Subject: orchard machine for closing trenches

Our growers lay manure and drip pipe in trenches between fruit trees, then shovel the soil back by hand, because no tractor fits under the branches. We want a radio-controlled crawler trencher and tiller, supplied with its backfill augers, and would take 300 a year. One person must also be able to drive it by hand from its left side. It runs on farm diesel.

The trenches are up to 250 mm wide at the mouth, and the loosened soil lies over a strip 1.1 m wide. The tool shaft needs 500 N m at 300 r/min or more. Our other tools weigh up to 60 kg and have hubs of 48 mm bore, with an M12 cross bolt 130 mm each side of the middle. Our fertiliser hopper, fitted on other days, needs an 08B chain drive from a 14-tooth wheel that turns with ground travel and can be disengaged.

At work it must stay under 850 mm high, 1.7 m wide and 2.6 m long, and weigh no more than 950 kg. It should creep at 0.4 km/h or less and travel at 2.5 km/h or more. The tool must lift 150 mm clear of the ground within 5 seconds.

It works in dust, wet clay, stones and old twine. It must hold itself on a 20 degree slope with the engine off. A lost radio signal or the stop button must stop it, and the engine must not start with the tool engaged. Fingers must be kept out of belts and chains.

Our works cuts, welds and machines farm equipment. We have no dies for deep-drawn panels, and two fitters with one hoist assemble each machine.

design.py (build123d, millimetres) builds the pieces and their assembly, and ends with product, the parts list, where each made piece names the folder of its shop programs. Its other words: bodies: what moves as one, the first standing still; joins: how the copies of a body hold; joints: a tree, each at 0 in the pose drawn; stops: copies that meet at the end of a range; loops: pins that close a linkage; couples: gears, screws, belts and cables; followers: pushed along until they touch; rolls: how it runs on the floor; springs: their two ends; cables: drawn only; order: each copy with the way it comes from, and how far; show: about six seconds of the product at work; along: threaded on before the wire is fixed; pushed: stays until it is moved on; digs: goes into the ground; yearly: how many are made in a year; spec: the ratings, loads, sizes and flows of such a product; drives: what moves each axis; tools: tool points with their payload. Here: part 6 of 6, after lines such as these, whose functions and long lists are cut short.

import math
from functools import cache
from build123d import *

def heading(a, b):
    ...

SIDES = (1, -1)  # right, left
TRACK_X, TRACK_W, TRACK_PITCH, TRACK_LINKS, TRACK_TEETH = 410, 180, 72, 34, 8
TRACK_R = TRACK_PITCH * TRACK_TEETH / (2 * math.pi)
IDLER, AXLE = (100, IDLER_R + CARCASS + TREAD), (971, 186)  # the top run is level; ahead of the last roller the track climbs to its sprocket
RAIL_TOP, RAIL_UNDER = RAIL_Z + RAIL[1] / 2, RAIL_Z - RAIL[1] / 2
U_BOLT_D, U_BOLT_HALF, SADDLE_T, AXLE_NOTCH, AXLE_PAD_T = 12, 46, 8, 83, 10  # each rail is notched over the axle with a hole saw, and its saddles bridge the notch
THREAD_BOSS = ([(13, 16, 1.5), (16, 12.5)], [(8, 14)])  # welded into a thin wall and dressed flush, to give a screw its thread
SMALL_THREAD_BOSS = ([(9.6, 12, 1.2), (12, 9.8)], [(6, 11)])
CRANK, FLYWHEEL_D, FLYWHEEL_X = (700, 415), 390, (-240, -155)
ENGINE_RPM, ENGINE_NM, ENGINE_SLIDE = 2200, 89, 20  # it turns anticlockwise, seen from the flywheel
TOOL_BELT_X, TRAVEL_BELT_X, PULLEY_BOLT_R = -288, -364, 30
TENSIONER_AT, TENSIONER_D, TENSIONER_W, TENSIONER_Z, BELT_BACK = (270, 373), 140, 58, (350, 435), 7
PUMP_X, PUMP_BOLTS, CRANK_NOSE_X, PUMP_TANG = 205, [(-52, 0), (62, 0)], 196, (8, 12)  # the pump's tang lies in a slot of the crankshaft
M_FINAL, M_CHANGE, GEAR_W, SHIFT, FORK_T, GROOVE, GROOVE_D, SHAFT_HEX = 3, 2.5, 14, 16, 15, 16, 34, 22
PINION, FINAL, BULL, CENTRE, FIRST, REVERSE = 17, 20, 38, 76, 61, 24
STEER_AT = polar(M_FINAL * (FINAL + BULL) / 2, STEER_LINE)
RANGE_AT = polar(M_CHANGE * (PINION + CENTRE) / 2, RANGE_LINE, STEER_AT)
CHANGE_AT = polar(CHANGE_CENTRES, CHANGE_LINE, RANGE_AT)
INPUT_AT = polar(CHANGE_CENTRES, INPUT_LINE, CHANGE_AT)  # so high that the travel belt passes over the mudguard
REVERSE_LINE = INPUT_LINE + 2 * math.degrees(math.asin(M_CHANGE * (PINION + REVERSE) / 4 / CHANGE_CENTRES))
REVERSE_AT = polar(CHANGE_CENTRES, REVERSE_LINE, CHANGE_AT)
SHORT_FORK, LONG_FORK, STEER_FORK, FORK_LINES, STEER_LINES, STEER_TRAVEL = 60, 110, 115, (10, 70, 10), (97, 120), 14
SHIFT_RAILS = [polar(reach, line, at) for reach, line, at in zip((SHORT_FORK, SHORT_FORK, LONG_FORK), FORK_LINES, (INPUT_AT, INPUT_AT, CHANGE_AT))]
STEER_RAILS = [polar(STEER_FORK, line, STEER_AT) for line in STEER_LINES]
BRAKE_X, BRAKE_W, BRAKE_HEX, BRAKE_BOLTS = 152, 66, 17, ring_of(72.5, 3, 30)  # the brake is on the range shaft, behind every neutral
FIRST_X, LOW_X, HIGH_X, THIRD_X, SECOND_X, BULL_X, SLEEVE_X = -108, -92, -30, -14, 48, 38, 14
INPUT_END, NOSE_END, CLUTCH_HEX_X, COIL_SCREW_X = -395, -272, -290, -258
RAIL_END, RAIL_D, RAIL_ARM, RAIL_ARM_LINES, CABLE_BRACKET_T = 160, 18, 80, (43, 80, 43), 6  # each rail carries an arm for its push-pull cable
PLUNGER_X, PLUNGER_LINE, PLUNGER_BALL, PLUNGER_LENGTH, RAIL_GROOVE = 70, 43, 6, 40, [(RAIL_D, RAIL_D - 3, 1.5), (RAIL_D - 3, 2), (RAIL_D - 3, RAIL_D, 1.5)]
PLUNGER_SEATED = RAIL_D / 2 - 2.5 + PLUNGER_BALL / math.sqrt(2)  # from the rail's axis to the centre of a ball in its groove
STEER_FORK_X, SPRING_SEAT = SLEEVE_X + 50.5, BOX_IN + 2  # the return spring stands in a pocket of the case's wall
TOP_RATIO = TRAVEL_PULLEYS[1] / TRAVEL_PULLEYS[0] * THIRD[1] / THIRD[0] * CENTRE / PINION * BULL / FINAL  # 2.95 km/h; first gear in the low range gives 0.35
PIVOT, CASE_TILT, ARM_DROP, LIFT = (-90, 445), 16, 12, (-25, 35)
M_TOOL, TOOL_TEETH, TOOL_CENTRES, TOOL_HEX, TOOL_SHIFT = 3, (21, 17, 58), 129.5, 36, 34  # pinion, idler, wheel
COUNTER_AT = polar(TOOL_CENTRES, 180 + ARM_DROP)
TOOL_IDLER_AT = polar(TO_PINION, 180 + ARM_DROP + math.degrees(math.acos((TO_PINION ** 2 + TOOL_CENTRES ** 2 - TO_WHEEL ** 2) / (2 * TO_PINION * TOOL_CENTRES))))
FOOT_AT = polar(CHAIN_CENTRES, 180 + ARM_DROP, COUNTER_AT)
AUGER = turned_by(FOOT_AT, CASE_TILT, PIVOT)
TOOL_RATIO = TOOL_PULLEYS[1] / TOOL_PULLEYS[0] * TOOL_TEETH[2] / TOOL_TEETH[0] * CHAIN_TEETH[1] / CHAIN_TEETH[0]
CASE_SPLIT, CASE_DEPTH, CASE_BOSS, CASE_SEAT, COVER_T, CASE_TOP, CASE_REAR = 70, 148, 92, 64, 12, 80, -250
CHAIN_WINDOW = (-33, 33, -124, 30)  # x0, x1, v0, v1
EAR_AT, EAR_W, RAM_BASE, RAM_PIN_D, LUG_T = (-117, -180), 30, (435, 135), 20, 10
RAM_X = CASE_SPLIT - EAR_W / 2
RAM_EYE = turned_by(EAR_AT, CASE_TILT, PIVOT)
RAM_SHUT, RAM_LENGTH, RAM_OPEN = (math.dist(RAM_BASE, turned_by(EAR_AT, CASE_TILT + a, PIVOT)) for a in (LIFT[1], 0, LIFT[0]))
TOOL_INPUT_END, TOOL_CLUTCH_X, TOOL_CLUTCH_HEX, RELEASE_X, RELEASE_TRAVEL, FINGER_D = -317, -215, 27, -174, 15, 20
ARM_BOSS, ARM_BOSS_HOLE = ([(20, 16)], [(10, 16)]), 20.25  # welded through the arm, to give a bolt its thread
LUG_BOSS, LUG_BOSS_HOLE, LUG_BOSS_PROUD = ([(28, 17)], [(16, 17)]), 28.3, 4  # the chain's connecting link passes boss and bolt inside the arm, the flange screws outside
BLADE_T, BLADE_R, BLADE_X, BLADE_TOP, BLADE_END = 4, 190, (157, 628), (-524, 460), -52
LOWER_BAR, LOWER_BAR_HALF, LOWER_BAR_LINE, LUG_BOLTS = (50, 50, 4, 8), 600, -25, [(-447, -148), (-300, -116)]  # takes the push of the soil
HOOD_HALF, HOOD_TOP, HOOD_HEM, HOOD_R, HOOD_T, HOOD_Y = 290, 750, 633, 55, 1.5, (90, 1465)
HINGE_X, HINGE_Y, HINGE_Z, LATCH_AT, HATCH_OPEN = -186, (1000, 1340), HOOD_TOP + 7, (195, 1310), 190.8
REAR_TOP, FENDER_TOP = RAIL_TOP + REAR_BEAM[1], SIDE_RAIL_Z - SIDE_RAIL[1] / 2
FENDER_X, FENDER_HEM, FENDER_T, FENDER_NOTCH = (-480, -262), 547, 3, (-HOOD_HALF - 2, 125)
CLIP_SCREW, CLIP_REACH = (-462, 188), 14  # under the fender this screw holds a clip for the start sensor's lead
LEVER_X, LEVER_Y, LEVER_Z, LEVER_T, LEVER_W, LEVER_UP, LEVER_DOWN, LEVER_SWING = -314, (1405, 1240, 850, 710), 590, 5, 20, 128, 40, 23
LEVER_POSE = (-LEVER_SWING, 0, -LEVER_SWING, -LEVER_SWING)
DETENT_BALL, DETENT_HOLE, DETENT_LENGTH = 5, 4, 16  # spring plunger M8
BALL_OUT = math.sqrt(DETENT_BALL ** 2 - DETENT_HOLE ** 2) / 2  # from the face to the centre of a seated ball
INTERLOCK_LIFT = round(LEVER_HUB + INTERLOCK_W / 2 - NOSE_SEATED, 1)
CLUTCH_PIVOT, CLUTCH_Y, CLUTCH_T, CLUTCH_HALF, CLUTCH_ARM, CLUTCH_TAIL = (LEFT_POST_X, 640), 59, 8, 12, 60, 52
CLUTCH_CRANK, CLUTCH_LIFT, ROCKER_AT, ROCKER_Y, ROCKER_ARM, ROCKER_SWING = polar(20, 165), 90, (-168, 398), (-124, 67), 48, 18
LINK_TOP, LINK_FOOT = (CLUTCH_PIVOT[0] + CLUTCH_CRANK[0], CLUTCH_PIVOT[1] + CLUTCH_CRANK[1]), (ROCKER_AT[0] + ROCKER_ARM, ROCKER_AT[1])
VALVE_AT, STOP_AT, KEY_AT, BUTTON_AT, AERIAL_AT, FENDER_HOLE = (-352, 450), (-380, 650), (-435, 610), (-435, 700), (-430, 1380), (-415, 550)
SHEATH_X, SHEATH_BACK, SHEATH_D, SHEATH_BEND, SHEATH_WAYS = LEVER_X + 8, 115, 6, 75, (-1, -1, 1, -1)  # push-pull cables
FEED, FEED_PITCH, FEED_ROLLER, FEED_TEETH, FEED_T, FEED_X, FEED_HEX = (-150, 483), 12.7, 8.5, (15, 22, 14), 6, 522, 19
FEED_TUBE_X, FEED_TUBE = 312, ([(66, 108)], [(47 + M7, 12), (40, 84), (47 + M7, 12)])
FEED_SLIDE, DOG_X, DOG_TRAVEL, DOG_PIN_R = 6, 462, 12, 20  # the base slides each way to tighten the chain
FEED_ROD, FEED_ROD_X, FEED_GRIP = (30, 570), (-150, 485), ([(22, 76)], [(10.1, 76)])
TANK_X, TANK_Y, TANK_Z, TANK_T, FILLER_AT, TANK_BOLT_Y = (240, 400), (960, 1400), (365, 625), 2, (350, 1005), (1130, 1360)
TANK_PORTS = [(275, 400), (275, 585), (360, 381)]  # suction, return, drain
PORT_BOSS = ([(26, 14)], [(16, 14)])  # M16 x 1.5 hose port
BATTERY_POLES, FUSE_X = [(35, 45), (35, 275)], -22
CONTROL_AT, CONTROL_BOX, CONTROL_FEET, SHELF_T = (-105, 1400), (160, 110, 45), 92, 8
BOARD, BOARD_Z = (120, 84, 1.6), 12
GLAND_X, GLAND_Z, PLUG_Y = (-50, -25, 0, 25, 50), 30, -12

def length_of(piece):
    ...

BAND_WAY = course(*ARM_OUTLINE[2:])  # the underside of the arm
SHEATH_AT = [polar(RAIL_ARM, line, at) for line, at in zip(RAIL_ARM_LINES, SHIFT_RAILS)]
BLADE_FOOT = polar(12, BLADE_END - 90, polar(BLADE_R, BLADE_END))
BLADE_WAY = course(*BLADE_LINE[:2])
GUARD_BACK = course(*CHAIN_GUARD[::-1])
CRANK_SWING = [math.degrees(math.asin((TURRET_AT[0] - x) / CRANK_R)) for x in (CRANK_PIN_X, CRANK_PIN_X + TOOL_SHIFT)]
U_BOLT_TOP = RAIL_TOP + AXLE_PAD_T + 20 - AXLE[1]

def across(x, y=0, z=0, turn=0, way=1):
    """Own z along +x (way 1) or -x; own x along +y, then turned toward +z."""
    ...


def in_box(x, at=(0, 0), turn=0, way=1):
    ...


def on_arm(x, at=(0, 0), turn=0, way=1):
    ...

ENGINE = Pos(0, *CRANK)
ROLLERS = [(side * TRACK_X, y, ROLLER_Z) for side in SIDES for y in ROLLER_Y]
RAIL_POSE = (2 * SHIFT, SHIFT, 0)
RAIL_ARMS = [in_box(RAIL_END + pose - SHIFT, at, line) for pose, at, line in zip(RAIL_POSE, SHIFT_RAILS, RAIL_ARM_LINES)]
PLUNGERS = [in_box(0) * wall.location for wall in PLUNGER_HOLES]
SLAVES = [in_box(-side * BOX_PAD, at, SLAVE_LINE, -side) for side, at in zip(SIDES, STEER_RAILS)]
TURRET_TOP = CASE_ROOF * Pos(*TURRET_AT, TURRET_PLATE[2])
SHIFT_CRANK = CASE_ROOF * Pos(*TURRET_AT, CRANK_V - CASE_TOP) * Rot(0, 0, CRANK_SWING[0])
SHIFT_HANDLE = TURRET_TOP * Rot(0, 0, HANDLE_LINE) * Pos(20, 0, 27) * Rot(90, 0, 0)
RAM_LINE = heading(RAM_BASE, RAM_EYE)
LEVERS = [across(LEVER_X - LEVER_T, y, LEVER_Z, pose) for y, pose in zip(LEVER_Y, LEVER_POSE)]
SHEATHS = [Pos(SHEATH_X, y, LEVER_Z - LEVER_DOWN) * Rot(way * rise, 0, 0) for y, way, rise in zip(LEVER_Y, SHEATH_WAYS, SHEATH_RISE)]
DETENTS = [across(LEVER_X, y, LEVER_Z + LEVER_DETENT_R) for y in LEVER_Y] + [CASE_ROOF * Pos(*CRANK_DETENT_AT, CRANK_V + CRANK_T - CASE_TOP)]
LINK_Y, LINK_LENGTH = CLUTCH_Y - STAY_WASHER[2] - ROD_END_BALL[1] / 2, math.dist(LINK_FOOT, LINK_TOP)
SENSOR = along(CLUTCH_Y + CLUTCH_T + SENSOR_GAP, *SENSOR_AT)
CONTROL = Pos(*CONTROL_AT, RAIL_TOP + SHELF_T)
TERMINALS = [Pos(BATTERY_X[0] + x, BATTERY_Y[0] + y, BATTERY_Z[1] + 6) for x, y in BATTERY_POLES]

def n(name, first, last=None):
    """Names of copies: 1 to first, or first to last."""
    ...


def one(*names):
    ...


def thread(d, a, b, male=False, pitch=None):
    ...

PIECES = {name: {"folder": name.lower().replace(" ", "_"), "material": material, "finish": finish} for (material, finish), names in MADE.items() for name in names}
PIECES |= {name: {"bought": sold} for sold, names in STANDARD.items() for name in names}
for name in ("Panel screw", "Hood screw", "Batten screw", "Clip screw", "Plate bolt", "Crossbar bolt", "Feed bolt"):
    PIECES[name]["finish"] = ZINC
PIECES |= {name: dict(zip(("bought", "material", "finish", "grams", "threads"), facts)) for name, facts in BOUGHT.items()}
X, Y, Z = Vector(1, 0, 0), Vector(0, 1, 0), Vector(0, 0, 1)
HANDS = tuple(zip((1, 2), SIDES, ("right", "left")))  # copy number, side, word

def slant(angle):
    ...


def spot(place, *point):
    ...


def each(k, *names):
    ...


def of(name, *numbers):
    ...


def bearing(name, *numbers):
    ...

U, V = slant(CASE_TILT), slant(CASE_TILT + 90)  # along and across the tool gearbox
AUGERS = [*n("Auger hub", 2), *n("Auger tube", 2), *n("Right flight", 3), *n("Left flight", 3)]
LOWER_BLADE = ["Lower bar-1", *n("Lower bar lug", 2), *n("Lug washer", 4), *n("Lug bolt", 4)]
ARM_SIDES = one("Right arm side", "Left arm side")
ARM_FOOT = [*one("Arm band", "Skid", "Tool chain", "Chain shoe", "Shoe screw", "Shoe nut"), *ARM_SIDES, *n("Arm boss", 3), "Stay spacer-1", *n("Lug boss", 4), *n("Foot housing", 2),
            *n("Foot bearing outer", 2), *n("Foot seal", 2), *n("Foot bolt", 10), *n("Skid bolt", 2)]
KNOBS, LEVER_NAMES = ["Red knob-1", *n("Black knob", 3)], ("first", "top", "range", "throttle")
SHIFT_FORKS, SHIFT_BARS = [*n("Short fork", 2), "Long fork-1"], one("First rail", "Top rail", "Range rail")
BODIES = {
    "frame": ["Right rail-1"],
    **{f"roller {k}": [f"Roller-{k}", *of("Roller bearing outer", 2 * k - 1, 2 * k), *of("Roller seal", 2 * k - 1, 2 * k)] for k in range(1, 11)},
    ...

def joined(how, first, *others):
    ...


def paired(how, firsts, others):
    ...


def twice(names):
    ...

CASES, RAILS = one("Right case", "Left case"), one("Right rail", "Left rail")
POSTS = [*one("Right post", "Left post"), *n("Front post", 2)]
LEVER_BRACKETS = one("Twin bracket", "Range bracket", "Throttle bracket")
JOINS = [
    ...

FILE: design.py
    *joined("weld", "Tank port end-1", *n("Port boss", 3)), *joined("weld", "Tank top-1", "Filler neck-1"), *joined("weld", "Battery tray-1", *n("Battery stop", 4)),
    *paired("press", twice(n("Roller", 10)), n("Roller bearing outer", 20)), *paired("press", twice(n("Roller axle", 10)), n("Roller bearing inner", 20)),
    *paired("press", twice(one("Feed axle", "Idler shaft")), n("Idler bearing inner", 4)), *paired("press", twice(n("Roller", 10)), n("Roller seal", 20)),
    *paired("press", [*one("Right yoke arm", "Left yoke arm"), *each(2, "Right yoke arm", "Left yoke arm")], ["Idler seal-1", *n("Idler cap", 3)]),
    *paired("press", twice(one("Range shaft", "Change shaft")) + ["Input shaft-1"], n("Shaft bearing inner", 5)), *joined("snap", "Change shaft-1", *n("Circlip", 2)),
    *joined("press", "Right case-1", "Range seal-1", *n("Case dowel", 2)), *joined("press", "Left case-1", "Nose tube-1"), *joined("press", "Reverse gear-1", *n("Reverse bearing", 2)),
    *joined("press", "Nose tube-1", "Nose seal-1"), *joined("press", "Input shaft-1", *n("Nose bearing inner", 2)),
    *joined("press", "Steering shaft-1", "Centre wheel-1", *n("Steering bearing inner", 2)),
    *joined("press", "Tool cover-1", *each(1, "Trunnion", "Counter bearing outer")),
    *joined("press", "Tool case-1", *each(2, "Trunnion", "Counter bearing outer"), *n("Case dowel", 3, 4), "Tool idler pin-1"),
    *joined("press", "Tool idler-1", "Needle bearing-1"),

    *paired("press", n("Trunnion", 2), one("Trunnion cap", "Trunnion seal")), *paired("press", n("Trunnion", 2), one("Trunnion bearing outer", "Pulley bearing outer")),
    *joined("press", "Tool input shaft-1", *one("Trunnion bearing inner", "Pulley bearing inner")), *joined("press", "Tool countershaft-1", *n("Counter bearing inner", 2)),
    *joined("press", "Tool shaft-1", *n("Foot bearing inner", 2), *n("Dust cup", 2)), *joined("press", "Shift crank-1", "Shift pin-1", "Crank pin-1"),
    *joined("press", "Feed tube-1", *n("Feed bearing outer", 2)), *joined("press", "Feed shaft-1", *n("Feed bearing inner", 2)),
    *joined("press", "Feed dog-1", *n("Dog pin", 2)), *paired("press", n("Lever", 4), KNOBS),
    *joined("press", "Clutch handle-1", "Clutch grip-1"), *joined("snap", "Filler neck-1", "Filler cap-1"),
    *paired("snap", ["Clutch spindle-1", *n("Rod guide", 2), *twice(one("Rocker pin")), *one("Hatch", "Fender")],
            ["Spindle clip-1", *n("Rod grommet", 2), *n("Rocker clip", 2), *one("Latch body", "Cable grommet")]),
    *joined("glue", "Control lid-1", "Receiver-1"), *joined("clamp", "Battery-1", *n("Battery terminal", 2)),
]


def hinge(name, at, on="frame", moves=None, axis=X, **more):
    return {"name": name, "type": "hinge", "on": on, "moves": moves or name, "at": list(at), "axis": list(axis), **more}


def slide(name, at, span, on="frame", moves=None, axis=X, **more):
    return hinge(name, at, on, moves, axis, range=list(span), **more) | {"type": "slide"}


def boxed(x, at=(0, 0)):
    return spot(in_box(x, at), 0, 0, 0)


SHIFTS = {name: (-pose, 2 * SHIFT - pose) for name, pose in zip(LEVER_NAMES, RAIL_POSE)}
BALL_LIFT, PLUNGER_LIFT = (0, DETENT_BALL / 2 - BALL_OUT + 0.1), (0, (RAIL_D + PLUNGER_BALL) / 2 - PLUNGER_SEATED + 0.1)
JOINTS = [
    *(hinge(f"{hand} track", boxed(side * TRACK_X), moves=f"{hand} sprocket") for k, side, hand in HANDS),
    hinge("lift", (0, *PIVOT), moves="arm", range=list(LIFT)),
    hinge("auger", (0, *AUGER), "arm"),
    *(slide(f"{hand} steering", boxed(0, STEER_RAILS[k - 1]), (0, STEER_TRAVEL), moves=f"{hand} steering rail", axis=X * side) for k, side, hand in HANDS),
    *(hinge(f"{name} lever", (LEVER_X, LEVER_Y[k], LEVER_Z), range=[-LEVER_SWING - LEVER_POSE[k], LEVER_SWING - LEVER_POSE[k]], holds_by=each(k + 1, "Detent ball", "Lever"),
            **({"after": {"first lever": -LEVER_POSE[0]}} if name == "top" else {})) for k, name in enumerate(LEVER_NAMES)),
    *(slide(f"{name} detent", spot(at, 0, 0, BALL_OUT), BALL_LIFT) for name, at in zip(LEVER_NAMES, DETENTS)),
    slide("tool detent", spot(DETENTS[4], 0, 0, BALL_OUT), BALL_LIFT, "arm", axis=V),
    *(slide(f"{name} plunger", spot(at, 0, 0, PLUNGER_SEATED), PLUNGER_LIFT, axis=slant(PLUNGER_LINE)) for name, at in zip(LEVER_NAMES, PLUNGERS)),
    slide("interlock", (LEVER_X - LEVER_T / 2, sum(LEVER_Y[:2]) / 2, LEVER_Z), (0, INTERLOCK_LIFT + 0.2), axis=Y),
    *(hinge(f"{hand} idler", (side * TRACK_X, *IDLER)) for k, side, hand in HANDS),
    *(hinge(f"roller {k + 1}", at) for k, at in enumerate(ROLLERS)),
    hinge("steering shaft", boxed(0, STEER_AT)), hinge("range shaft", boxed(0, RANGE_AT)), hinge("change shaft", boxed(0, CHANGE_AT)),
    hinge("input shaft", boxed(0, INPUT_AT)), hinge("reverse gear", boxed(FIRST_X, REVERSE_AT)), hinge("travel pulley", boxed(TRAVEL_BELT_X, INPUT_AT)),
    *(slide(f"{hand} sleeve", boxed(side * SLEEVE_X, STEER_AT), (0, STEER_TRAVEL), "steering shaft", axis=X * side) for k, side, hand in HANDS),
    *(slide(f"{name} slider", boxed(0, at), SHIFTS[name], on) for name, at, on in
      (("first", INPUT_AT, "input shaft"), ("top", INPUT_AT, "input shaft"), ("range", CHANGE_AT, "change shaft"))),
    *(slide(f"{name} rail", boxed(0, at), span) for (name, span), at in zip(SHIFTS.items(), SHIFT_RAILS)),
    hinge("tensioner", (TOOL_BELT_X, *TENSIONER_AT)),
    hinge("flywheel", (0, *CRANK)), hinge("tool input", (0, *PIVOT), "arm"), hinge("countershaft", spot(on_arm(0, COUNTER_AT), 0, 0, 0), "arm"),
    hinge("tool idler", spot(on_arm(15 - CASE_SEAT, TOOL_IDLER_AT), 0, 0, 0), "arm"), slide("tool pinion", (0, *PIVOT), (0, TOOL_SHIFT), "tool input"),
    hinge("tool shifter", spot(TURRET_TOP, 0, 0, 0), "arm", axis=V, range=[CRANK_SWING[1] - CRANK_SWING[0], 0], holds_by=["Detent ball-5", "Shift crank-1"]),
    hinge("ram barrel", (RAM_X, *RAM_BASE), range=[-6, 6]),
    slide("ram rod", (RAM_X, *RAM_EYE), (RAM_SHUT - RAM_LENGTH, RAM_OPEN - RAM_LENGTH), "ram barrel", axis=slant(RAM_LINE)),
    hinge("clutch lever", (CLUTCH_PIVOT[0], CLUTCH_Y, CLUTCH_PIVOT[1]), axis=Y, range=[0, CLUTCH_LIFT]),
    hinge("clutch link", (LINK_TOP[0], LINK_Y, LINK_TOP[1]), "clutch lever", axis=Y, range=[-CLUTCH_LIFT, 0]),
    hinge("rocker", (ROCKER_AT[0], 0, ROCKER_AT[1]), axis=Y, range=[-ROCKER_SWING, 0]),
    slide("release bearing", (RELEASE_X, *PIVOT), (0, RELEASE_TRAVEL), "tool input", axis=-X),
    hinge("feed shaft", (FEED_TUBE_X, *FEED)), slide("feed dog", (DOG_X, *FEED), (0, DOG_TRAVEL), "feed shaft", axis=-X),
    slide("feed rod", (0, *FEED_ROD), (0, DOG_TRAVEL), axis=-X, holds_by=one("Rod grommet", "Feed rod")),
    hinge("hatch", (HINGE_X, HINGE_Y[0], HINGE_Z), axis=-Y, range=[0, HATCH_OPEN], after={"latch": 90}),
    hinge("latch", (*LATCH_AT, HOOD_TOP), "hatch", axis=Z, range=[0, 90], holds_by=one("Latch body", "Latch knob")),
]


def geared(follows, drive, follower, driver, teeth):
    return {"follows": follows, "drive": drive, "ratio": -teeth[1] / teeth[0], "between": [follower, driver]}


def belted(follows, drive, follower, driver, belt):
    return {"follows": follows, "drive": drive, "between": [follower, driver], "belt": belt}


COUPLES = [
    geared("steering shaft", "left track", "Steering sleeve-2", "Bull gear-2", (FINAL, BULL)),
    geared("right track", "steering shaft", "Bull gear-1", "Steering sleeve-1", (BULL, FINAL)),
    geared("range shaft", "steering shaft", "Range shaft-1", "Centre wheel-1", (PINION, CENTRE)),
    geared("change shaft", "range shaft", "Range slider-1", "First wheel-2", (PINION, FIRST)),
    geared("reverse gear", "change shaft", "Reverse gear-1", "First wheel-1", (PINION, FIRST)),
    geared("input shaft", "reverse gear", "First slider-1", "Reverse gear-1", (PINION, REVERSE)),
    *(belted(f"{hand} idler", f"{hand} track", f"Idler disc-{2 * k}", f"Track sprocket-{k}", f"Track-{k}") for k, side, hand in HANDS),
    *(belted(f"roller {j}", f"{hand} track", f"Roller-{j}", f"Track sprocket-{k}", f"Track-{k}") for k, side, hand in HANDS for j in range(5 * k - 4, 5 * k + 1)),
    belted("feed shaft", "right idler", "Dog sprocket-1", "Axle sprocket-1", "Feed chain-1"),
    belted("countershaft", "auger", "Top sprocket-1", "Foot sprocket-1", "Tool chain-1"),
    geared("tool idler", "countershaft", "Tool idler-1", "Tool wheel-1", TOOL_TEETH[1:]),
    geared("tool input", "tool idler", "Tool pinion-1", "Tool idler-1", TOOL_TEETH[:2]),
    belted("flywheel", "tool input", "Engine pulley-1", "Tool clutch-1", "Tool belt-1"),
    belted("tensioner", "flywheel", "Tensioner pulley-1", "Engine pulley-1", "Tool belt-1") | {"crossed": True},
    belted("travel pulley", "flywheel", "Travel pulley-1", "Engine pulley-1", "Travel belt-1"),
    *({"follows": f"{name} rail", "drive": f"{name} lever", "ratio": way * SHIFT / LEVER_SWING, "cable": True} for name, way in zip(SHIFTS, SHEATH_WAYS)),
    *({"follows": follows, "drive": drive, "ratio": ratio, "between": pair} for follows, drive, ratio, pair in (  # forks in their grooves
        ("right sleeve", "right steering", 1, each(1, "Steering sleeve", "Steering fork")), ("left sleeve", "left steering", 1, each(2, "Steering sleeve", "Steering fork")),
        ("first slider", "first rail", 1, one("First slider", "Short fork")), ("top slider", "top rail", 1, ["Top slider-1", "Short fork-2"]),
        ("range slider", "range rail", 1, one("Range slider", "Long fork")), ("feed dog", "feed rod", 1, one("Feed dog", "Feed fork")),
        ("tool pinion", "tool shifter", TOOL_SHIFT / (CRANK_SWING[1] - CRANK_SWING[0]), one("Tool pinion", "Shift pin")),
        ("release bearing", "rocker", -math.radians(PIVOT[1] - ROCKER_AT[1]), one("Release bearing", "Release finger")))),
]


def cable(d, finish, points, ends=("frame", "frame"), bend=None):
    """Straight runs between the points, with bends of four diameters or of the given radius."""
    points, through = [Vector(*point) for point in points], []
    for k, here in enumerate(points):
        before, after = here - points[max(k - 1, 0)], points[min(k + 1, len(points) - 1)] - here
        if k in (0, len(points) - 1):
            through.append([ends[k > 0], list(here), list((before + after).normalized())])
            continue
        cut = min((bend or 4 * d) * math.tan(math.radians(before.get_angle(after) / 2)), before.length * (0.9 if k == 1 else 0.49), after.length * (0.9 if k == len(points) - 2 else 0.49))
        through += [["frame", list(here + way.normalized() * reach), list(way.normalized())] for way, reach in ((before, -cut), (after, cut))]
    return {"d": d, "finish": finish, "through": through}


def lead(k, d, *points):
    """From the board's k-th plug out through its gland."""
    start = [spot(CONTROL, GLAND_X[k], y, z) for y, z in ((PLUG_Y, BOARD_Z + BOARD[2]), (-36, GLAND_Z), (-97, GLAND_Z))]
    return cable(d, "black rubber", start + [(start[-1][0], start[-1][1], points[0]), *points[1:]])


def under(at, drop=0, aside=0):
    return (at[0], at[1] + aside, FENDER_TOP - FENDER_T - 36 - drop)


def hose(d, column, row, level, *points, end="frame"):
    """From a port under the valve."""
    x, y = VALVE_AT[0] + 13 * column, VALVE_AT[1] + 40 * row
    return cable(d, "black rubber", [(x, y, FENDER_TOP), (x, y, level), *points], ("frame", end))


def push_pull(k, run, *points):
    """From the tail of a lever straight through its lug for the given run; a gear cable goes on through the bracket to the arm of its rail."""
    start, sheath = spot(LEVERS[k], 0, -LEVER_DOWN, LEVER_T), [spot(SHEATHS[k], 0, SHEATH_WAYS[k] * y, 0) for y in (40, run)]
    end = [spot(RAIL_ARMS[k], RAIL_ARM, 0, 0)] if k < len(RAIL_ARMS) else []
    ends = (f"{LEVER_NAMES[k]} lever", f"{LEVER_NAMES[k]} rail" if end else "frame")
    return cable(SHEATH_D, "black rubber", [start, *sheath, *points, *end], ends, SHEATH_BEND)


POLES, FUSED = [spot(at, -33, 0, 6) for at in TERMINALS], spot(TERMINALS[0], FUSE_X - 9, 0, 18)
STARTER, RELAY, SOLENOID, SENDER = spot(ENGINE, -100, -370, 20), spot(ENGINE, -100, -355, 43), spot(ENGINE, 185, -310, 40), spot(ENGINE, 200, -150, 120)
RAM_PORTS = [spot(across(RAM_X, *RAM_BASE, RAM_LINE), x, 0, -44) for x in (70, 135 + RAM_OPEN - RAM_SHUT)]
SLAVE_PORTS, PUMP_PORTS = [spot(at, 0, 0, 60) for at in SLAVES], [(PUMP_X + 40, CRANK[0] + y, CRANK[1]) for y in (54, -44)]
UNIONS = [(x, TANK_Y[0] - reach, z) for (x, z), reach in zip(TANK_PORTS, (38, 108))]
COIL, BRAKE = boxed(NOSE_END + 12, (INPUT_AT[0] + 50, INPUT_AT[1])), boxed(BRAKE_X + 45, (RANGE_AT[0] + 82.5, RANGE_AT[1]))
SENSOR_END, CABLE_Z = spot(SENSOR, 0, 0, 80), LEVER_Z - LEVER_DOWN
CLIP_LEAD = (CLIP_SCREW[0] + CLIP_REACH, CLIP_SCREW[1], FENDER_TOP - FENDER_T - 4.2)
# Supply: one 12 V rail from the 90 Ah battery.
#   charge, 20 A: the engine's generator, its fused regulator, starter terminal; it returns through the block
#   starter, 250 A: two 25 mm2 leads, plus to its solenoid and minus to the block
#   controls, 14 A at most: 20 A fuse on the plus terminal, stop button, key switch, board plug J1; its return goes to the engine block
#   start, 0.15 A: key switch, start sensor, starter relay; the sensor's 0 V lead and the relay's coil return to the block.
#     The sensor conducts only while it sees the raised clutch lever, so a lost gap or a broken lead forbids starting
#   5 V, 0.1 A: the board's regulator feeds its controller and the receiver (J5)
# Outputs, each a high-side transistor with a flyback diode, so that a wire that chafes to the frame blows the fuse and switches nothing on:
#   lift up, lift down, left and right steering: four 2 A valve coils (J2); travel clutch, 4 A, and brake, 4.2 A, on to release (J3); fuel solenoid, 1 A, on to run (J4)
# Inputs: oil pressure and coolant switches (J4); the travel button (J3), which works clutch and brake for as long as it is held, without the radio.
# The stop button cuts the starter and the whole board: the clutch opens, the brake shuts, the valves centre and the engine stops.
# Oil, 100 bar, 6.6 l/min: tank, pump, valve, filter, tank; two hoses to the lift cylinder and one to each steering cylinder.
CABLES = [
    cable(10, "red rubber", [POLES[0], (225, *POLES[0][1:]), (225, 350, 285), (-160, 280, 285), (-160, 280, 435), (-100, 285, 435), STARTER]),
    cable(10, "black rubber", [POLES[1], (290, *POLES[1][1:]), (235, 800, 525), spot(ENGINE, 165, 100, 110)]),
    cable(4, "yellow rubber", [spot(ENGINE, -143, -101, -43.6), spot(ENGINE, -143, -130, -56), spot(ENGINE, -143, -195, -56)]),
    cable(4, "red rubber", [spot(ENGINE, -143, -258, -70), (-146, 400, 345), (-146, 305, 345), (-146, 305, 435), (-112, 305, 442), STARTER]),
    cable(4, "red rubber", [FUSED, (213, *FUSED[1:]), (213, 335, 275), (-175, 265, 275), (-175, 265, 600), (-230, 330, 600), (-455, 330, 600), (-455, 570, 560),
                            under(STOP_AT, 36, -5), under(STOP_AT, 0, -5)]),
    cable(4, "red rubber", [under(STOP_AT, 0, 5), under(STOP_AT, 22, 5), under(KEY_AT, 22), under(KEY_AT)]),
    cable(4, "yellow rubber", [under(KEY_AT, 0, -5), under(KEY_AT, 22, -5), (CLIP_LEAD[0], 300, CLIP_LEAD[2]), (CLIP_LEAD[0], 160, CLIP_LEAD[2]), (-170, 160, CLIP_LEAD[2]),
                               (-150, 200, 610), (SENSOR_END[0], 200, SENSOR_END[2]), SENSOR_END]),
    cable(4, "yellow rubber", [SENSOR_END, (SENSOR_END[0], 180, SENSOR_END[2]), (-100, 345, 500), RELAY]),
    cable(4, "black rubber", [SENSOR_END, (SENSOR_END[0], 175, SENSOR_END[2]), (-25, 345, 550), spot(ENGINE, -25, -345, 95)]),
    lead(0, 5, 606, (-272, 1303, 606), (-272, 790, 606), (-420, 790, 550), under(KEY_AT, 45, 5), under(KEY_AT, 0, 5)),
    lead(0, 4, 606, (CONTROL_AT[0] + GLAND_X[0], 1365, 606), (200, 1365, 606), (200, 890, 606), (200, 890, 495), spot(ENGINE, 140, 190, 80), spot(ENGINE, 140, 150, 80)),
    lead(1, 6, 615, (-284, 1303, 615), (-284, FENDER_HOLE[1], 615), (*FENDER_HOLE, 596), (*FENDER_HOLE, FENDER_TOP + 24), (FENDER_HOLE[0], VALVE_AT[1] + 70, FENDER_TOP + 24)),
    lead(2, 5, 460, (-105, 1285, 500), (COIL[0], 1285, COIL[2]), COIL),
    lead(2, 4, 560, (-105, 1290, 597), (-262, 1290, 597), (-262, 775, 597), (-400, 775, 560), under(BUTTON_AT, 33), under(BUTTON_AT)),
    lead(2, 5, 330, (-105, 1345, 345), (BRAKE[0], 1345, 345), (BRAKE[0], 1250, BRAKE[2]), BRAKE),
    lead(3, 6, 625, (225, 1303, 625), (225, 620, 625), (240, 550, 535), SENDER),
    cable(4, "black rubber", [SENDER, (233, 550, 535), (233, 355, 490), (SOLENOID[0], 355, SOLENOID[2]), SOLENOID]),
    lead(4, 4, RAIL_TOP + SHELF_T + 62, spot(CONTROL, -15, -60, 62), spot(CONTROL, -15, -20, 62)),
    cable(3, "black rubber", [spot(CONTROL, 18, -30, 58), spot(CONTROL, 18, -48, 58), spot(CONTROL, 18, -48, 110), (-300, 1380, 480), under(AERIAL_AT, 45), under(AERIAL_AT)]),
    cable(19, "black rubber", [UNIONS[0], (275, 870, 400), (245, 800, 415), PUMP_PORTS[0]]),
    hose(12, 1, 0, 585, (-185, 450, 585), (-185, 450, 285), (245, 450, 285), (245, 520, 415), PUMP_PORTS[1]),
    hose(12, 1, 1, 585, (-255, 490, 585), (-255, 915, 585), (-255, 915, 480), (275, 900, 480), (275, 795, 480), (275, 795, 585), UNIONS[1]),
    hose(12, 1, -1, 585, (-185, 410, 585), (-185, 410, 200), (-70, *RAM_PORTS[0][1:]), RAM_PORTS[0], end="ram barrel"),
    hose(12, -1, -1, 568, (-205, 410, 568), (-205, 390, 230), (-80, *RAM_PORTS[1][1:]), RAM_PORTS[1], end="ram barrel"),
    hose(8, -1, 1, 568, (-268, 490, 568), (-268, 990, 568), (-250, *SLAVE_PORTS[0][1:]), SLAVE_PORTS[0]),
    hose(8, -1, 0, 556, (-280, 450, 556), (-280, 935, 556), (-280, 935, 440), (232, 935, 440), (232, *SLAVE_PORTS[1][1:]), SLAVE_PORTS[1]),
    push_pull(0, 193, (-140, 1212, CABLE_Z), boxed(-60, SHEATH_AT[0])),
    push_pull(1, 195, (-175, 1110, 585), boxed(-71, SHEATH_AT[1])),
    push_pull(2, 150, (-228, 1065, 535), (-215, 1170, 528), boxed(-215, SHEATH_AT[2])),
    push_pull(3, 235, spot(ENGINE, -135, -225, 110)),
]


def put(names, way=None, travel=100, **more):
    step = {"put": [names] if isinstance(names, str) else names, **more}
    return step if way is None else step | {"from": list(way), "travel": travel}


def moved(names, *moves):
    return put(names, path=[list(move) for move in moves])


def group(name, *steps):
    return {"group": name, "steps": list(steps)}


def fitted(name, way, travel, *steps):
    return [group(name, *steps), put(f"@{name}", way, travel)]


def both(name, travel=100):
    return [put(f"{name}-{k}", X * side, travel) for k, side, hand in HANDS]


def yoke(k, side, hand):
    """Each bearing is pressed into its arm, then onto the shaft by its inner ring, through the seal's open bore."""
    ends = tuple(zip((2 * k - 1, 2 * k), SIDES, ("Right", "Left")))
    return [*fitted(f"{hand} yoke", -Y, 400, put("Feed axle-1" if side > 0 else "Idler shaft-1"),
                    *(put(f"{name}-{j}", X * way) for name in ("Idler disc", "Idler felt") for j, way, arm in ends),
                    *(step for j, way, arm in ends for step in fitted(f"idler arm {j}", X * way, 100, put(f"{arm} yoke arm-{k}"), put(bearing("Idler", j), -X * way, 30))),
                    *(put(f"Idler cap-{j - 1}" if j > 1 else "Idler seal-1", X * way) for j, way, arm in ends),
                    put(f"Yoke bridge-{k}", Z), *(put(of("Yoke bolt", 2 * j - 1, 2 * j), X * way, 40) for j, way, arm in ends),
                    put(f"Tension screw-{k}", Y, 150), put(f"Tension nut-{2 * k - 1}", Y)),
            put(f"Tension nut-{2 * k}", Y, 45)]


def case_half(k, side, hand):
    out = X * side
    return [put(CASES[k - 1]), put(bearing("Steering", k), -out, 160), put(f"Brake ring-{k}", -out, 160),
            *([put("Nose tube-1", out)] if side < 0 else [put(n("Case dowel", 2), -out, 30), put([*n("Oil plug", 2), "Breather-2"], out, 30)]),
            put(n("Rail seal", 4 * k - 3, 4 * k), out, 20),
            put(f"Axle tube-{k}", out), put(bearing("Axle", 2 * k - 1), -out, 120), put(bearing("Axle", 2 * k), out), put(f"Axle seal-{k}", out), put(f"Half shaft-{k}", out, 360),
            *fitted(f"{hand} fork", -out, 180, put(f"Steering rail-{k}"), put(f"Steering fork-{k}", out), put(f"Steering spring-{k}", out),
                    put(f"Steering sleeve-{k}", -slant(STEER_LINES[k - 1]), 60)),
            put(f"Bull gear-{k}", -out), put(f"End washer-{k}", -out), put(f"End bolt-{k}", -out)]


def fork_on_rail(k):
    return fitted(f"shift fork {k + 1}", slant(FORK_LINES[k]), 60, put(SHIFT_BARS[k]), put(SHIFT_FORKS[k], -X, 260))


def stacked(way, *names):
    return [put(name, way, 340) for name in names]


GEAR_SET = [
    put("Steering shaft-1"), put("Centre wheel-1", X, 180),
    *fitted("range gears", slant(heading(STEER_AT, RANGE_AT)), 40, put("Range shaft-1"), put(bearing("Shaft", 1), X, 80),
            *stacked(-X, "High wheel-1", "Range spacer-1", "First wheel-2", "Short spacer-1", bearing("Shaft", 2))),
    *fitted("change gears", slant(heading(RANGE_AT, CHANGE_AT)), 40, put("Change shaft-1"),
            *stacked(X, "Circlip-2", "Third wheel-1", "Middle spacer-1", "Second wheel-1", "Long spacer-1", bearing("Shaft", 3)),
            *stacked(-X, "Range slider-1", "Circlip-1", "First wheel-1", "Thrust ring-1", bearing("Shaft", 4))),
    *fitted("reverse", slant(REVERSE_LINE), 40, put("Reverse pin-1"),
            *fitted("reverse idler", -X, 100, put("Reverse gear-1"), put("Reverse bearing-1", -X, 30), put("Reverse bearing-2", X, 30))),
    *fitted("input gears", slant(heading(REVERSE_AT, INPUT_AT)), 40, put("Input shaft-1"), put(bearing("Nose", 1), -X, 260), *stacked(X, "First slider-1", "Top slider-1", bearing("Shaft", 5))),
    *fork_on_rail(0), *fork_on_rail(1), *fork_on_rail(2),
]
GEARBOX = [
    *case_half(*HANDS[0]), *fitted("gear set", -X, 360, *GEAR_SET), *fitted("left half", -X, 450, *case_half(*HANDS[1])), put(n("Case bolt", 5), X, 140),
    *both("Steering cap", 20), put("Small end washer-7", -X, 30), put("Small end bolt-7", -X, 30),
    put("Cable bracket-1", X, 170), put(n("Bracket bolt", 3), X, 160), put(bearing("Nose", 2), -X, 160), put("Nose seal-1", -X, 140),
    *(put(each(k, "Plunger body", "Plunger ball"), slant(PLUNGER_LINE), 45) for k in (1, 2, 3)), put(n("Rail arm", 3), X, 20), put(n("Rail arm bolt", 3), X, 20),
    put("Range seal-1", X, 60), put(one("Brake body", "Brake rotor"), X, 50), put(n("Brake bolt", 3), X, 90),
    *(step for k, side, hand in HANDS for step in (put(each(k, "Steering cylinder", "Steering piston"), -X * side, 30), put(of("Steering cylinder bolt", 2 * k - 1, 2 * k), -X * side, 60),
                                                   put(f"Hub key-{k}", Y, 20), *(put(name, X * side, 60) for name in each(k, "Sprocket hub", "Hub washer", "Hub bolt", "Track sprocket")),
                                                   put(n("Sprocket bolt", 6 * k - 5, 6 * k), X * side, 40))),
    put(one("Clutch coil", "Travel clutch", "Travel pulley"), -X, 170), put("Coil set screw-1", Z, 25), put("Small end washer-1", -X, 30), put("Small end bolt-1", -X, 30),
]
SHOE_OUT = slant(CASE_TILT + BAND_WAY - 90)
CHAIN_ARM = [
    put("Arm band-1"), put(ARM_SIDES[0], X), put(ARM_SIDES[1], -X),
    *(put([f"Arm boss-{k}", *of("Lug boss", 2 * k - 1, 2 * k)], X * side, 30) for k, side, hand in HANDS), put("Arm boss-3", SHOE_OUT, 30),
    put("Stay spacer-1", V, 30), put("Arm flange-1", U), put(n("Flange rib", 2), -U),
    moved("Foot sprocket-1", U * 215 + V * (sum(CHAIN_WINDOW[2:]) / 2 - 2 - FOOT_AT[1]), U * 200), put("Tool shaft-1", X, 260), *both("Foot spacer", 220),
    moved("Chain shoe-1", SHOE_OUT * -30, U * 200), *fitted("shoe screw", SHOE_OUT, 50, put("Shoe screw-1"), put("Shoe nut-1", -SHOE_OUT, 60)),
    *(step for k, side, hand in HANDS for step in (put(bearing("Foot", k), X * side, 180), *fitted(f"{hand} foot", X * side, 180, put(f"Foot housing-{k}"), put(f"Foot seal-{k}", X * side)))),
    put(n("Foot bolt", 4), X, 40), put(n("Foot bolt", 5, 10), -X, 40), put("Skid-1", X), put(n("Skid bolt", 2), X, 40),
    *(step for k, side, hand in HANDS for step in fitted(f"{hand} cup", X * side, 150, put(f"Dust cup-{k}"), put(f"Foot felt-{k}", -X * side, 30))),
]
TOOL_DRIVE = [
    put("Tool case-1"), put("Trunnion-2", -X), put(bearing("Pulley", 1), X, 220),
    *fitted("tool idler", X, 180, put("Tool idler-1"), put("Needle bearing-1", X, 40), put("Tool idler pin-1", X, 70)),
    *fitted("counter gears", X, 180, put("Tool countershaft-1"), put(bearing("Counter", 2), -X, 30), put("Tool wheel-1", X, 180), put("Top sprocket-1", X), put("Counter spacer-1", X),
            put(bearing("Counter", 1), X, 30)),
    *fitted("chain arm", -U, 60, *CHAIN_ARM), *(put(name, -U, 30) for name in n("Flange bolt", 3) + n("Flange screw", 4)), put("Tool chain-1", in_place="threaded"),
    put("Tool input shaft-1", X, 480), put("Tool pinion-1", X, 200),
    *fitted("turret", V, 40, put("Turret plate-1"), put("Turret-1", V)), put(n("Turret bolt", 4), V, 30), put("Breather-1", V, 30),
    group("crank", put("Shift crank-1"), put("Shift pin-1", -V)), moved("@crank", U * -30, X * 150),
    *fitted("shifter", V, 70, put("Shift spindle-1"), *(put(name, Vector(*spot(SHIFT_HANDLE, 1, 0, 0)) - SHIFT_HANDLE.position, 40) for name in one("Shift handle", "Shift knob")),
            put("Turret seal-1", -V)),
    put("Crank pin-1", Vector(*spot(SHIFT_CRANK, 1, 0, 0)) - SHIFT_CRANK.position, 80), put(each(5, "Detent body", "Detent ball"), V, 30), put(n("Case dowel", 3, 4), X, 30),
    *fitted("cover", X, 80, put("Tool cover-1"), put("Trunnion-1", X), put(bearing("Trunnion", 1), -X), put("Oil plug-3", X, 30)),
    put(n("Cover bolt", 12), X, 40), put("Trunnion cap-1", X), put("Trunnion seal-1", -X, 160),
    *(step for k, side, hand in HANDS for step in fitted(f"{hand} pillow", X * side, 260, put(f"Pillow block-{k}"), put(f"Pillow bush-{k}", -X * side), put(f"Grease nipple-{k}", Z, 20))),
    put(one("Tool clutch", "Release bearing"), -X, 160), put("End washer-3", -X, 30), put("End bolt-3", -X, 30),
]
HOOD_FRAME = [
    put("Side rail-1"), put("Hoop-1", -Y), put("Hoop-2", Y), put("Side rail-2", -X), put(POSTS, -Z), put(n("Post foot", 4), -Z), put("Nose strip-1", Y), put("Guard bracket-1", -X, 30),
    put("Fender-1", -X), put(LEVER_BRACKETS, -Z), put(n("Cable lug", 4), X, 30), put(n("Interlock guide", 2), -X, 30),
    put(n("Rod guide", 2), -Y), put(n("Small thread boss", 3), X, 20), put(n("Small thread boss", 4, 6), -X, 20), put(n("Guard nut", 5), X, 20),
    put("Clutch rest-1", -Y, 50), put("Clutch bush-1", -Y, 90), put("Start sensor-1", -Y, 90), put("Sensor nut-1", Y, 30), put("Sensor nut-2", -Y, 40),
    put("Interlock bar-1", -Y, 130), put("Lever-2", -Z, 180, aside={"Interlock bar-1": [0, INTERLOCK_LIFT + 0.2, 0]}),
    *(put(f"Lever-{k + 1}", -Z, 180, turn={"at": [LEVER_X, LEVER_Y[k], LEVER_Z], "axis": list(X), "angle": -LEVER_POSE[k]}) for k in (0, 2, 3)),
    put(n("Lever wave washer", 4), -Z, 30), put(n("Lever bolt", 4), -X, 30), put(n("Lever nut", 4), X, 20), put("Clip screw-1", Z, 20), put("Cable clip-1", -Z, 20), put("Clip nut-1", -Z, 20),
    *(put(each(k, "Detent body", "Detent ball"), X, 20) for k in range(1, 5)),
]
FEED_DRIVE = [
    put("Feed base-1"), put(n("Feed cheek", 2), Z), put("Feed web-1", Z), put("Feed tube-1", Z), put(bearing("Feed", 1), -X), put(bearing("Feed", 2), X), put("Feed shaft-1", X, 180),
    *(put(name, -X, 30) for name in ("Hopper sprocket-1", *each(5, "Small end washer", "Small end bolt"))), *fitted("dog", X, 80, put("Feed dog-1"), put(n("Dog pin", 2), X)),
    *(put(name, X, 30) for name in ("Dog sprocket-1", *each(6, "Small end washer", "Small end bolt"))),
]
BLADE_FACE, LINK_WAY = slant(BLADE_WAY - 90), Vector(LINK_TOP[0] - LINK_FOOT[0], 0, LINK_TOP[1] - LINK_FOOT[1]).normalized()
ORDER = [
    put("Cross member-1"), *both("Inner plate"), put(["Cross member-2", *n("Outrigger", 2)], Z), put(RAILS + n("Engine bearer", 2), Z), put("Rear beam-1", Z),
    put(n("Beam sleeve", 4) + n("Engine sleeve", 4), Z, 70), put(of("Thread boss", 1, 2, 3, 4, 5, 8), Z, 20), put(n("Thread boss", 9, 12), X, 20),
    put(n("Thread boss", 13, 14), -Z, 20), put(n("Thread boss", 15, 17), -X, 20), put(n("Axle saddle", 4), -Z), put(n("Axle pad", 2), Z, 50),
    *both("Track beam"), *both("Outer plate"), put(n("Tension lug", 2), Z), put([*n("Gusset", 3), "Outer gusset-1"], -Y), put(n("Gusset web", 2), Z), put(one("Right deck", "Left deck"), Z), put(n("Ram lug", 2), -Y),
    put(n("Rocker lug", 2), Z), put("Guard lug-1", -Z), put("Guard foot-1", -X, 30), put("Tensioner post-1", X), put("Draw lug-1", X),
    group("travel gearbox", *GEARBOX), moved("@travel gearbox", Z * -40, Y * 720), put(n("U bolt", 2), -Z, 180), put(n("U bolt nut", 4), Z, 30),
    *(step for k in range(1, 11) for step in fitted(f"roller set {k}", -Z, 100, put(f"Roller-{k}"), put(f"Roller axle-{k}", X, 130),
                                                    put(bearing("Roller", 2 * k - 1), X, 40), put(bearing("Roller", 2 * k), -X, 40),
                                                    put(f"Roller seal-{2 * k - 1}", X, 20), put(f"Roller seal-{2 * k}", -X, 20))),
    put(n("Roller bolt", 20)[::2], X, 30), put(n("Roller bolt", 20)[1::2], -X, 30), put(n("Track guide", 2), Y),
    put(n("Guide bolt", 2), X, 30), put(n("Guide bolt", 3, 4), -X, 30), *yoke(*HANDS[0]), *yoke(*HANDS[1]),
    *fitted("nose beam", Y, 220, put("Front beam-1"), put([*n("Beam plate", 2), "Gearbox stay-1"], -Z), put([*n("Thread boss", 6, 7), "Control shelf-1"], Z, 20),
            *fitted("eye bolt", Z, 80, put("Stay eye bolt-1"), put("Stay nut-1", -Z), put("Stay washer-1", -Z)), put("Stay washer-2", -Z), put("Stay nut-2", -Z)),
    put(n("Beam bolt", 4), -Z, 95), put(n("Beam nut", 4), Z, 30), put("Stay bolt-1", X, 130),
    *fitted("belt floor", -X, 200, put("Mudguard-1"), put(n("Guard nut", 6, 10), X, 20)), put(n("Mudguard bolt", 3), -X, 20), put(n("Track", 2), in_place="wound"),
    put("Tensioner block-1", X, 30), put("Draw bolt-1", Z, 150), put(one("Tensioner pulley", "Tensioner hub"), Z, 150), put("Tensioner bolt-1", -X, 110),
    *fitted("release rocker", -X, 60, put("Rocker tube-1"), put(["Rocker arm-1", "Release finger-1"], Y, 160), put("Release finger-2", -Y)),
    put("Rocker pin-1", -Y, 230), put(n("Rocker clip", 2), -X, 30),
    *fitted("tool drive", Z, 400, *TOOL_DRIVE), put(n("Pillow bolt", 4), Z, 40),
    put(one("Ram barrel", "Ram rod"), -Z, 150), put(n("Ram pin", 2), -X, 70), put(n("Small end washer", 2, 3), X, 20), put(n("Small end bolt", 2, 3), X, 25),
    put(one("Engine", "Flywheel", "Gear cover", "Rocker cover", "Radiator", "Radiator cap", "Fuel tank", "Silencer", "Intake pipe", "Air cleaner", "Generator", "Regulator"), Z, 400),
    put(n("Engine bolt", 4), -Z, 90),
    *(moved(of(name, k, k + 2), Z * 25, Y * back, X * 420) for name in ("Engine washer", "Engine nut") for k, back in ((1, -120), (2, -275))), put("Engine pulley-1", -X, 30), put(n("Pulley bolt", 3), -X, 180),
    put(one("Tool belt", "Travel belt"), in_place="wound"), put(one("Oil pump", "Pump shaft"), X, 30), put(n("Pump bolt", 2), X, 80),
    *fitted("belly skid", -Z, 140, put("Belly plate-1"), put(n("Belly rib", 2), Z)), put(n("Belly washer", 4), -Z, 20), put(n("Belly bolt", 4), -Z, 25),
    *fitted("feed drive", Z, 100, *FEED_DRIVE), *(put(name, Z, 30) for name in n("Feed washer", 3) + n("Feed bolt", 3)),
    *(put(name, X, 30) for name in ("Axle sprocket-1", *each(4, "Small end washer", "Small end bolt"))), put("Feed chain-1", in_place="threaded"),
    *fitted("controller", Z, 520, put("Control box-1"), put("Control board-1", Z), put(n("Board screw", 6), Z), put("Control lid-1", Z), put(n("Lid screw", 4), Z), put("Receiver-1", Z)),
    put(n("Control box bolt", 2), Z, 60),
    *fitted("hood frame", Z, 520, *HOOD_FRAME), moved("Post bolt-3", Z * 180, X * -400), *(put(name, Z, 25) for name in of("Post bolt", 1, 2, 4, 5, 6, 7, 8)), put(n("Rod grommet", 2), X, 20),
    *fitted("dog fork", slant(heading(FEED, FEED_ROD)), 45, put("Feed grip-1"), put("Feed fork-1", X)),
    put("Feed rod-1", X, 660), put("Grip set screw-1", Z, 20),
    *fitted("oil tank", X, 120, put("Tank shell-1"), put("Tank end-1", Y), put("Tank port end-1", -Y), put("Tank top-1", Z), put("Filler neck-1", Z),
            *fitted("tank stand", -Z, 100, put("Tank leg-1"), put(n("Tank cradle", 2), Z)), put(n("Port boss", 3), -Y), put(one("Hose union", "Oil filter", "Drain plug"), -Y)),
    put(n("Tank bolt", 2), X, 30), put("Filler cap-1", Z, 30),
    *fitted("battery carrier", Z, 450, put("Battery tray-1"), put(n("Battery stop", 4), Z)), put(n("Tray bolt", 2), X, 200),
    put("Battery-1", Z, 300), put(n("Battery terminal", 2), Z, 20), put("Fuse-1", Z, 30), put(n("Terminal nut", 2), Z, 30),
    put(n("Strap stud", 2), Z, 220), put("Battery strap-1", Z), put(n("Strap nut", 2), Z), put(n("Strap nut", 3, 4), -Z, 20),

    put(one("Stop button", "Key switch", "Travel button", "Aerial", "Cable grommet"), Z, 60), moved(n("Switch nut", 4), Z * -90, X * -200),
    *(put(knob, slant(90 + pose), 30) for knob, pose in zip(KNOBS, LEVER_POSE)),
    *fitted("bonnet", Z, 150, put("Hood-1"), *fitted("lid", Z, 30, put("Hatch-1"), put(one("Latch body", "Latch knob"), Z, 30), *(put(each(k, "Hinge pin leaf", "Hinge eye leaf"), Z, 30) for k in (1, 2))),
            put("Latch tongue-1", -Z, 20), put("Latch screw-1", -Z, 20), put([*n("Hood batten", 2), "Cross batten-1"], -Z, 20), put(n("Batten screw", 10), Z, 20)),
    put("Battery cover-1", X, 30), put(n("Hood screw", 3), X, 20), put(n("Hood screw", 4, 6), -X, 16),
    put("Valve-1", Z, 60), put(n("Valve bolt", 2), Z, 30), moved(n("Valve nut", 2), Z * -95, X * -200),
    put("Rear panel-1", -Y, 30), put("Front panel-1", Y, 20), put(n("Panel screw", 7), -Y, 20), put(n("Panel screw", 8, 17), Y, 20),
    *fitted("clutch arm", -Y, 90, put("Clutch lever-1"), put("Clutch spindle-1", Y), put("Clutch handle-1", -Y), put("Clutch grip-1", -Y)), put("Spindle clip-1", X, 20),
    *fitted("link rod", LINK_WAY, 300, put("Clutch link-1"), *(put(each(k, *names), LINK_WAY * side, 30) for k, side, hand in HANDS for names in (["Link nut"], ["Rod end", "Rod end ball"]))),
    put("Link washer-1", -X, 30), put("Link washer-2", X, 30), put(n("Link bolt", 2), -Y, 28), put("Feed knob-1", -X, 20),
    group("clutch cover", put("Clutch guard-1"), put("Clutch guard side-1", -X)), moved("@clutch cover", Y * -35, X * -360), put(n("Guard screw", 2), Z, 14), put(n("Guard screw", 3, 4), -Z, 14),
    put("Belt guard-1", -X, 40), put(n("Belt guard screw", 10), -X, 20),
    *fitted("chain cover", X, 60, put("Chain guard-1"), put("Chain guard side-1", X), put("Guard stay-1", slant(GUARD_BACK - 90))),
    put(n("Guard stay bolt", 2), slant(GUARD_BACK - 90), 20),
    *fitted("bar", V, 120, put("Crossbar-1"), put(n("Crossbar sleeve", 6), BLADE_FACE, 50), put(n("Crossbar stay", 2), slant(BLADE_WAY))),
    put(n("Crossbar bolt", 2), X, 30), put(n("Crossbar bolt", 3, 4), -X, 30),
    *fitted("blade", -Z, 480, put("Lower bar-1"), *both("Lower bar lug", 600), put(one("Right backing plate", "Left backing plate"), -slant(LOWER_BAR_LINE), 20)),
    *(put(of(name, 2 * k - 1, 2 * k), X * side, 40) for name in ("Lug washer", "Lug bolt") for k, side, hand in HANDS),
    put(n("Plate bolt", 6), BLADE_FACE, 65), put(n("Plate nut", 6), -BLADE_FACE, 20),
    *(step for k, side, hand in HANDS for step in fitted(f"{hand} auger", X * side, 130, put(f"Auger tube-{k}"), put(f"Auger hub-{k}", -X * side),
                                                         *(put(name, X * side, 620) for name in n(f"{hand.title()} flight", 3)))),
    put(n("Auger bolt", 2), V, 90), put(n("Auger nut", 2), -V, 30),
]
for name, threads in {
    "U bolt": [thread(U_BOLT_D, (x, U_BOLT_TOP, 0), (x, U_BOLT_TOP - 30, 0), True) for x in (-U_BOLT_HALF, U_BOLT_HALF)],
    "Thread boss": [thread(8, (0, 0, 0), (0, 0, length_of(THREAD_BOSS)))], "Small thread boss": [thread(6, (0, 0, 0), (0, 0, length_of(SMALL_THREAD_BOSS)))],
    "Arm boss": [thread(10, (0, 0, 0), (0, 0, length_of(ARM_BOSS)))], "Lug boss": [thread(16, (0, 0, 0), (0, 0, length_of(LUG_BOSS)))],
    "Port boss": [thread(16, (0, 0, length_of(PORT_BOSS)), (0, 0, 0), pitch=1.5)],
}.items():
    PIECES[name]["threads"] = threads

SHOW_TURN, AUGER_NM, BLADE_N = 180, 500, 2800
product = {
    "name": "Radio-controlled crawler trencher and tiller with backfill augers",
    "yearly": 300,
    "pieces": PIECES,
    "bodies": BODIES,
    "joins": JOINS,
    "joints": JOINTS,
    "stops": [{"joint": "hatch", "at": 0, "between": one("Hatch", "Hood")}, {"joint": "clutch lever", "at": 0, "between": one("Clutch lever", "Clutch rest")},
              {"joint": "clutch lever", "at": CLUTCH_LIFT, "between": one("Clutch lever", "Clutch rest")}],
    "loops": [{"between": ["ram rod", "arm"], "at": [RAM_X, *RAM_EYE], "axis": list(X)},
              {"between": ["clutch link", "rocker"], "at": [LINK_FOOT[0], LINK_Y, LINK_FOOT[1]], "axis": list(Y)}],
    "couples": COUPLES,
    "followers": [*({"joint": f"{name} detent", "between": each(k + 1, "Detent ball", "Lever"), "toward": -1} for k, name in enumerate(LEVER_NAMES)),
                  *({"joint": f"{name} plunger", "between": [f"Plunger ball-{k + 1}", bar], "toward": -1} for k, (name, bar) in enumerate(zip(LEVER_NAMES, SHIFT_BARS))),
                  {"joint": "tool detent", "between": ["Detent ball-5", "Shift crank-1"], "toward": -1},
                  {"joint": "interlock", "between": ["Interlock bar-1", "Lever-2"], "pushed": True}],
    "springs": [{"copy": f"Steering spring-{k}", "from": [f"{hand} steering rail", boxed(side * (STEER_FORK_X + FORK_T), STEER_RAILS[k - 1])],
                 "to": ["frame", boxed(side * SPRING_SEAT, STEER_RAILS[k - 1])]} for k, side, hand in HANDS],
    "drives": [
        # The engine drives both tracks through this clutch; they slip on soil at about 510, which is what the brake on the range shaft holds
        {"joint": "left track", "by": one("Clutch coil", "Travel clutch"), "rated": 700, "peak": 1000, "speed": round(6 * ENGINE_RPM / TOP_RATIO), "brake": True},
        # The lift's brake is the holding valve in its oil line
        {"joint": "lift", "by": one("Ram barrel", "Ram rod"), "rated": 1800, "peak": 2400, "speed": 16, "brake": True},
        {"joint": "auger", "by": one("Engine", "Flywheel"), "rated": AUGER_NM, "peak": round(0.9 * ENGINE_NM * TOOL_RATIO), "speed": round(6 * ENGINE_RPM / TOOL_RATIO), "with": "lift"},
        *({"joint": f"{hand} steering", "by": each(k, "Steering cylinder", "Steering piston"), "rated": 3000, "peak": 3800, "speed": 30} for k, side, hand in HANDS)],
    "tools": [{"on": "Tool shaft-1", "at": [0, *AUGER], "payload_kg": 60}],
    "digs": [*AUGERS, *one("Tool shaft", "Foot sprocket", "Right backing plate", "Left backing plate"), *LOWER_BLADE, *ARM_FOOT, *n("Foot spacer", 2),
             *n("Foot bearing inner", 2), *n("Dust cup", 2), *n("Foot felt", 2), *n("Auger bolt", 2), *n("Auger nut", 2)],
    "cables": CABLES,
    "order": ORDER,
    "rolls": {"along": list(Y), "wheels": []},
    "show": [{"move": {"lift": LIFT[0]}, "seconds": 1},
             {"move": {"lift": 0, "auger": -360}, "seconds": 1},
             {"move": {"auger": -1440, "left track": SHOW_TURN, "roll": -round(TRACK_R * math.radians(SHOW_TURN))}, "seconds": 3, "steady": True},
             {"move": {"lift": -15, "right steering": STEER_TRAVEL}, "seconds": 0.7},
             {"move": {"right steering": 0, "left steering": STEER_TRAVEL}, "seconds": 0.5},
             {"move": {"left steering": 0}, "seconds": 0.3}],
    "spec": {"grams": 750000, "size": [1500, None, 750], "volts": 12,
             "loads": [{"joint": "auger", "newton_metres": AUGER_NM},
                       *({"on": f"{hand.title()} backing plate-1", "newtons": BLADE_N, "way": list(Y), "at": [side * sum(BLADE_X) / 2, AUGER[0] + BLADE_FOOT[0], AUGER[1] + BLADE_FOOT[1]]}
                         for k, side, hand in HANDS)],
             "flows": [{"of": "oil", "bar": 0.1, "in": [UNIONS[1][0], UNIONS[1][1] + 4, UNIONS[1][2]], "out": [UNIONS[0][0], UNIONS[0][1] + 4, UNIONS[0][2]], "bore": 8}]},
}
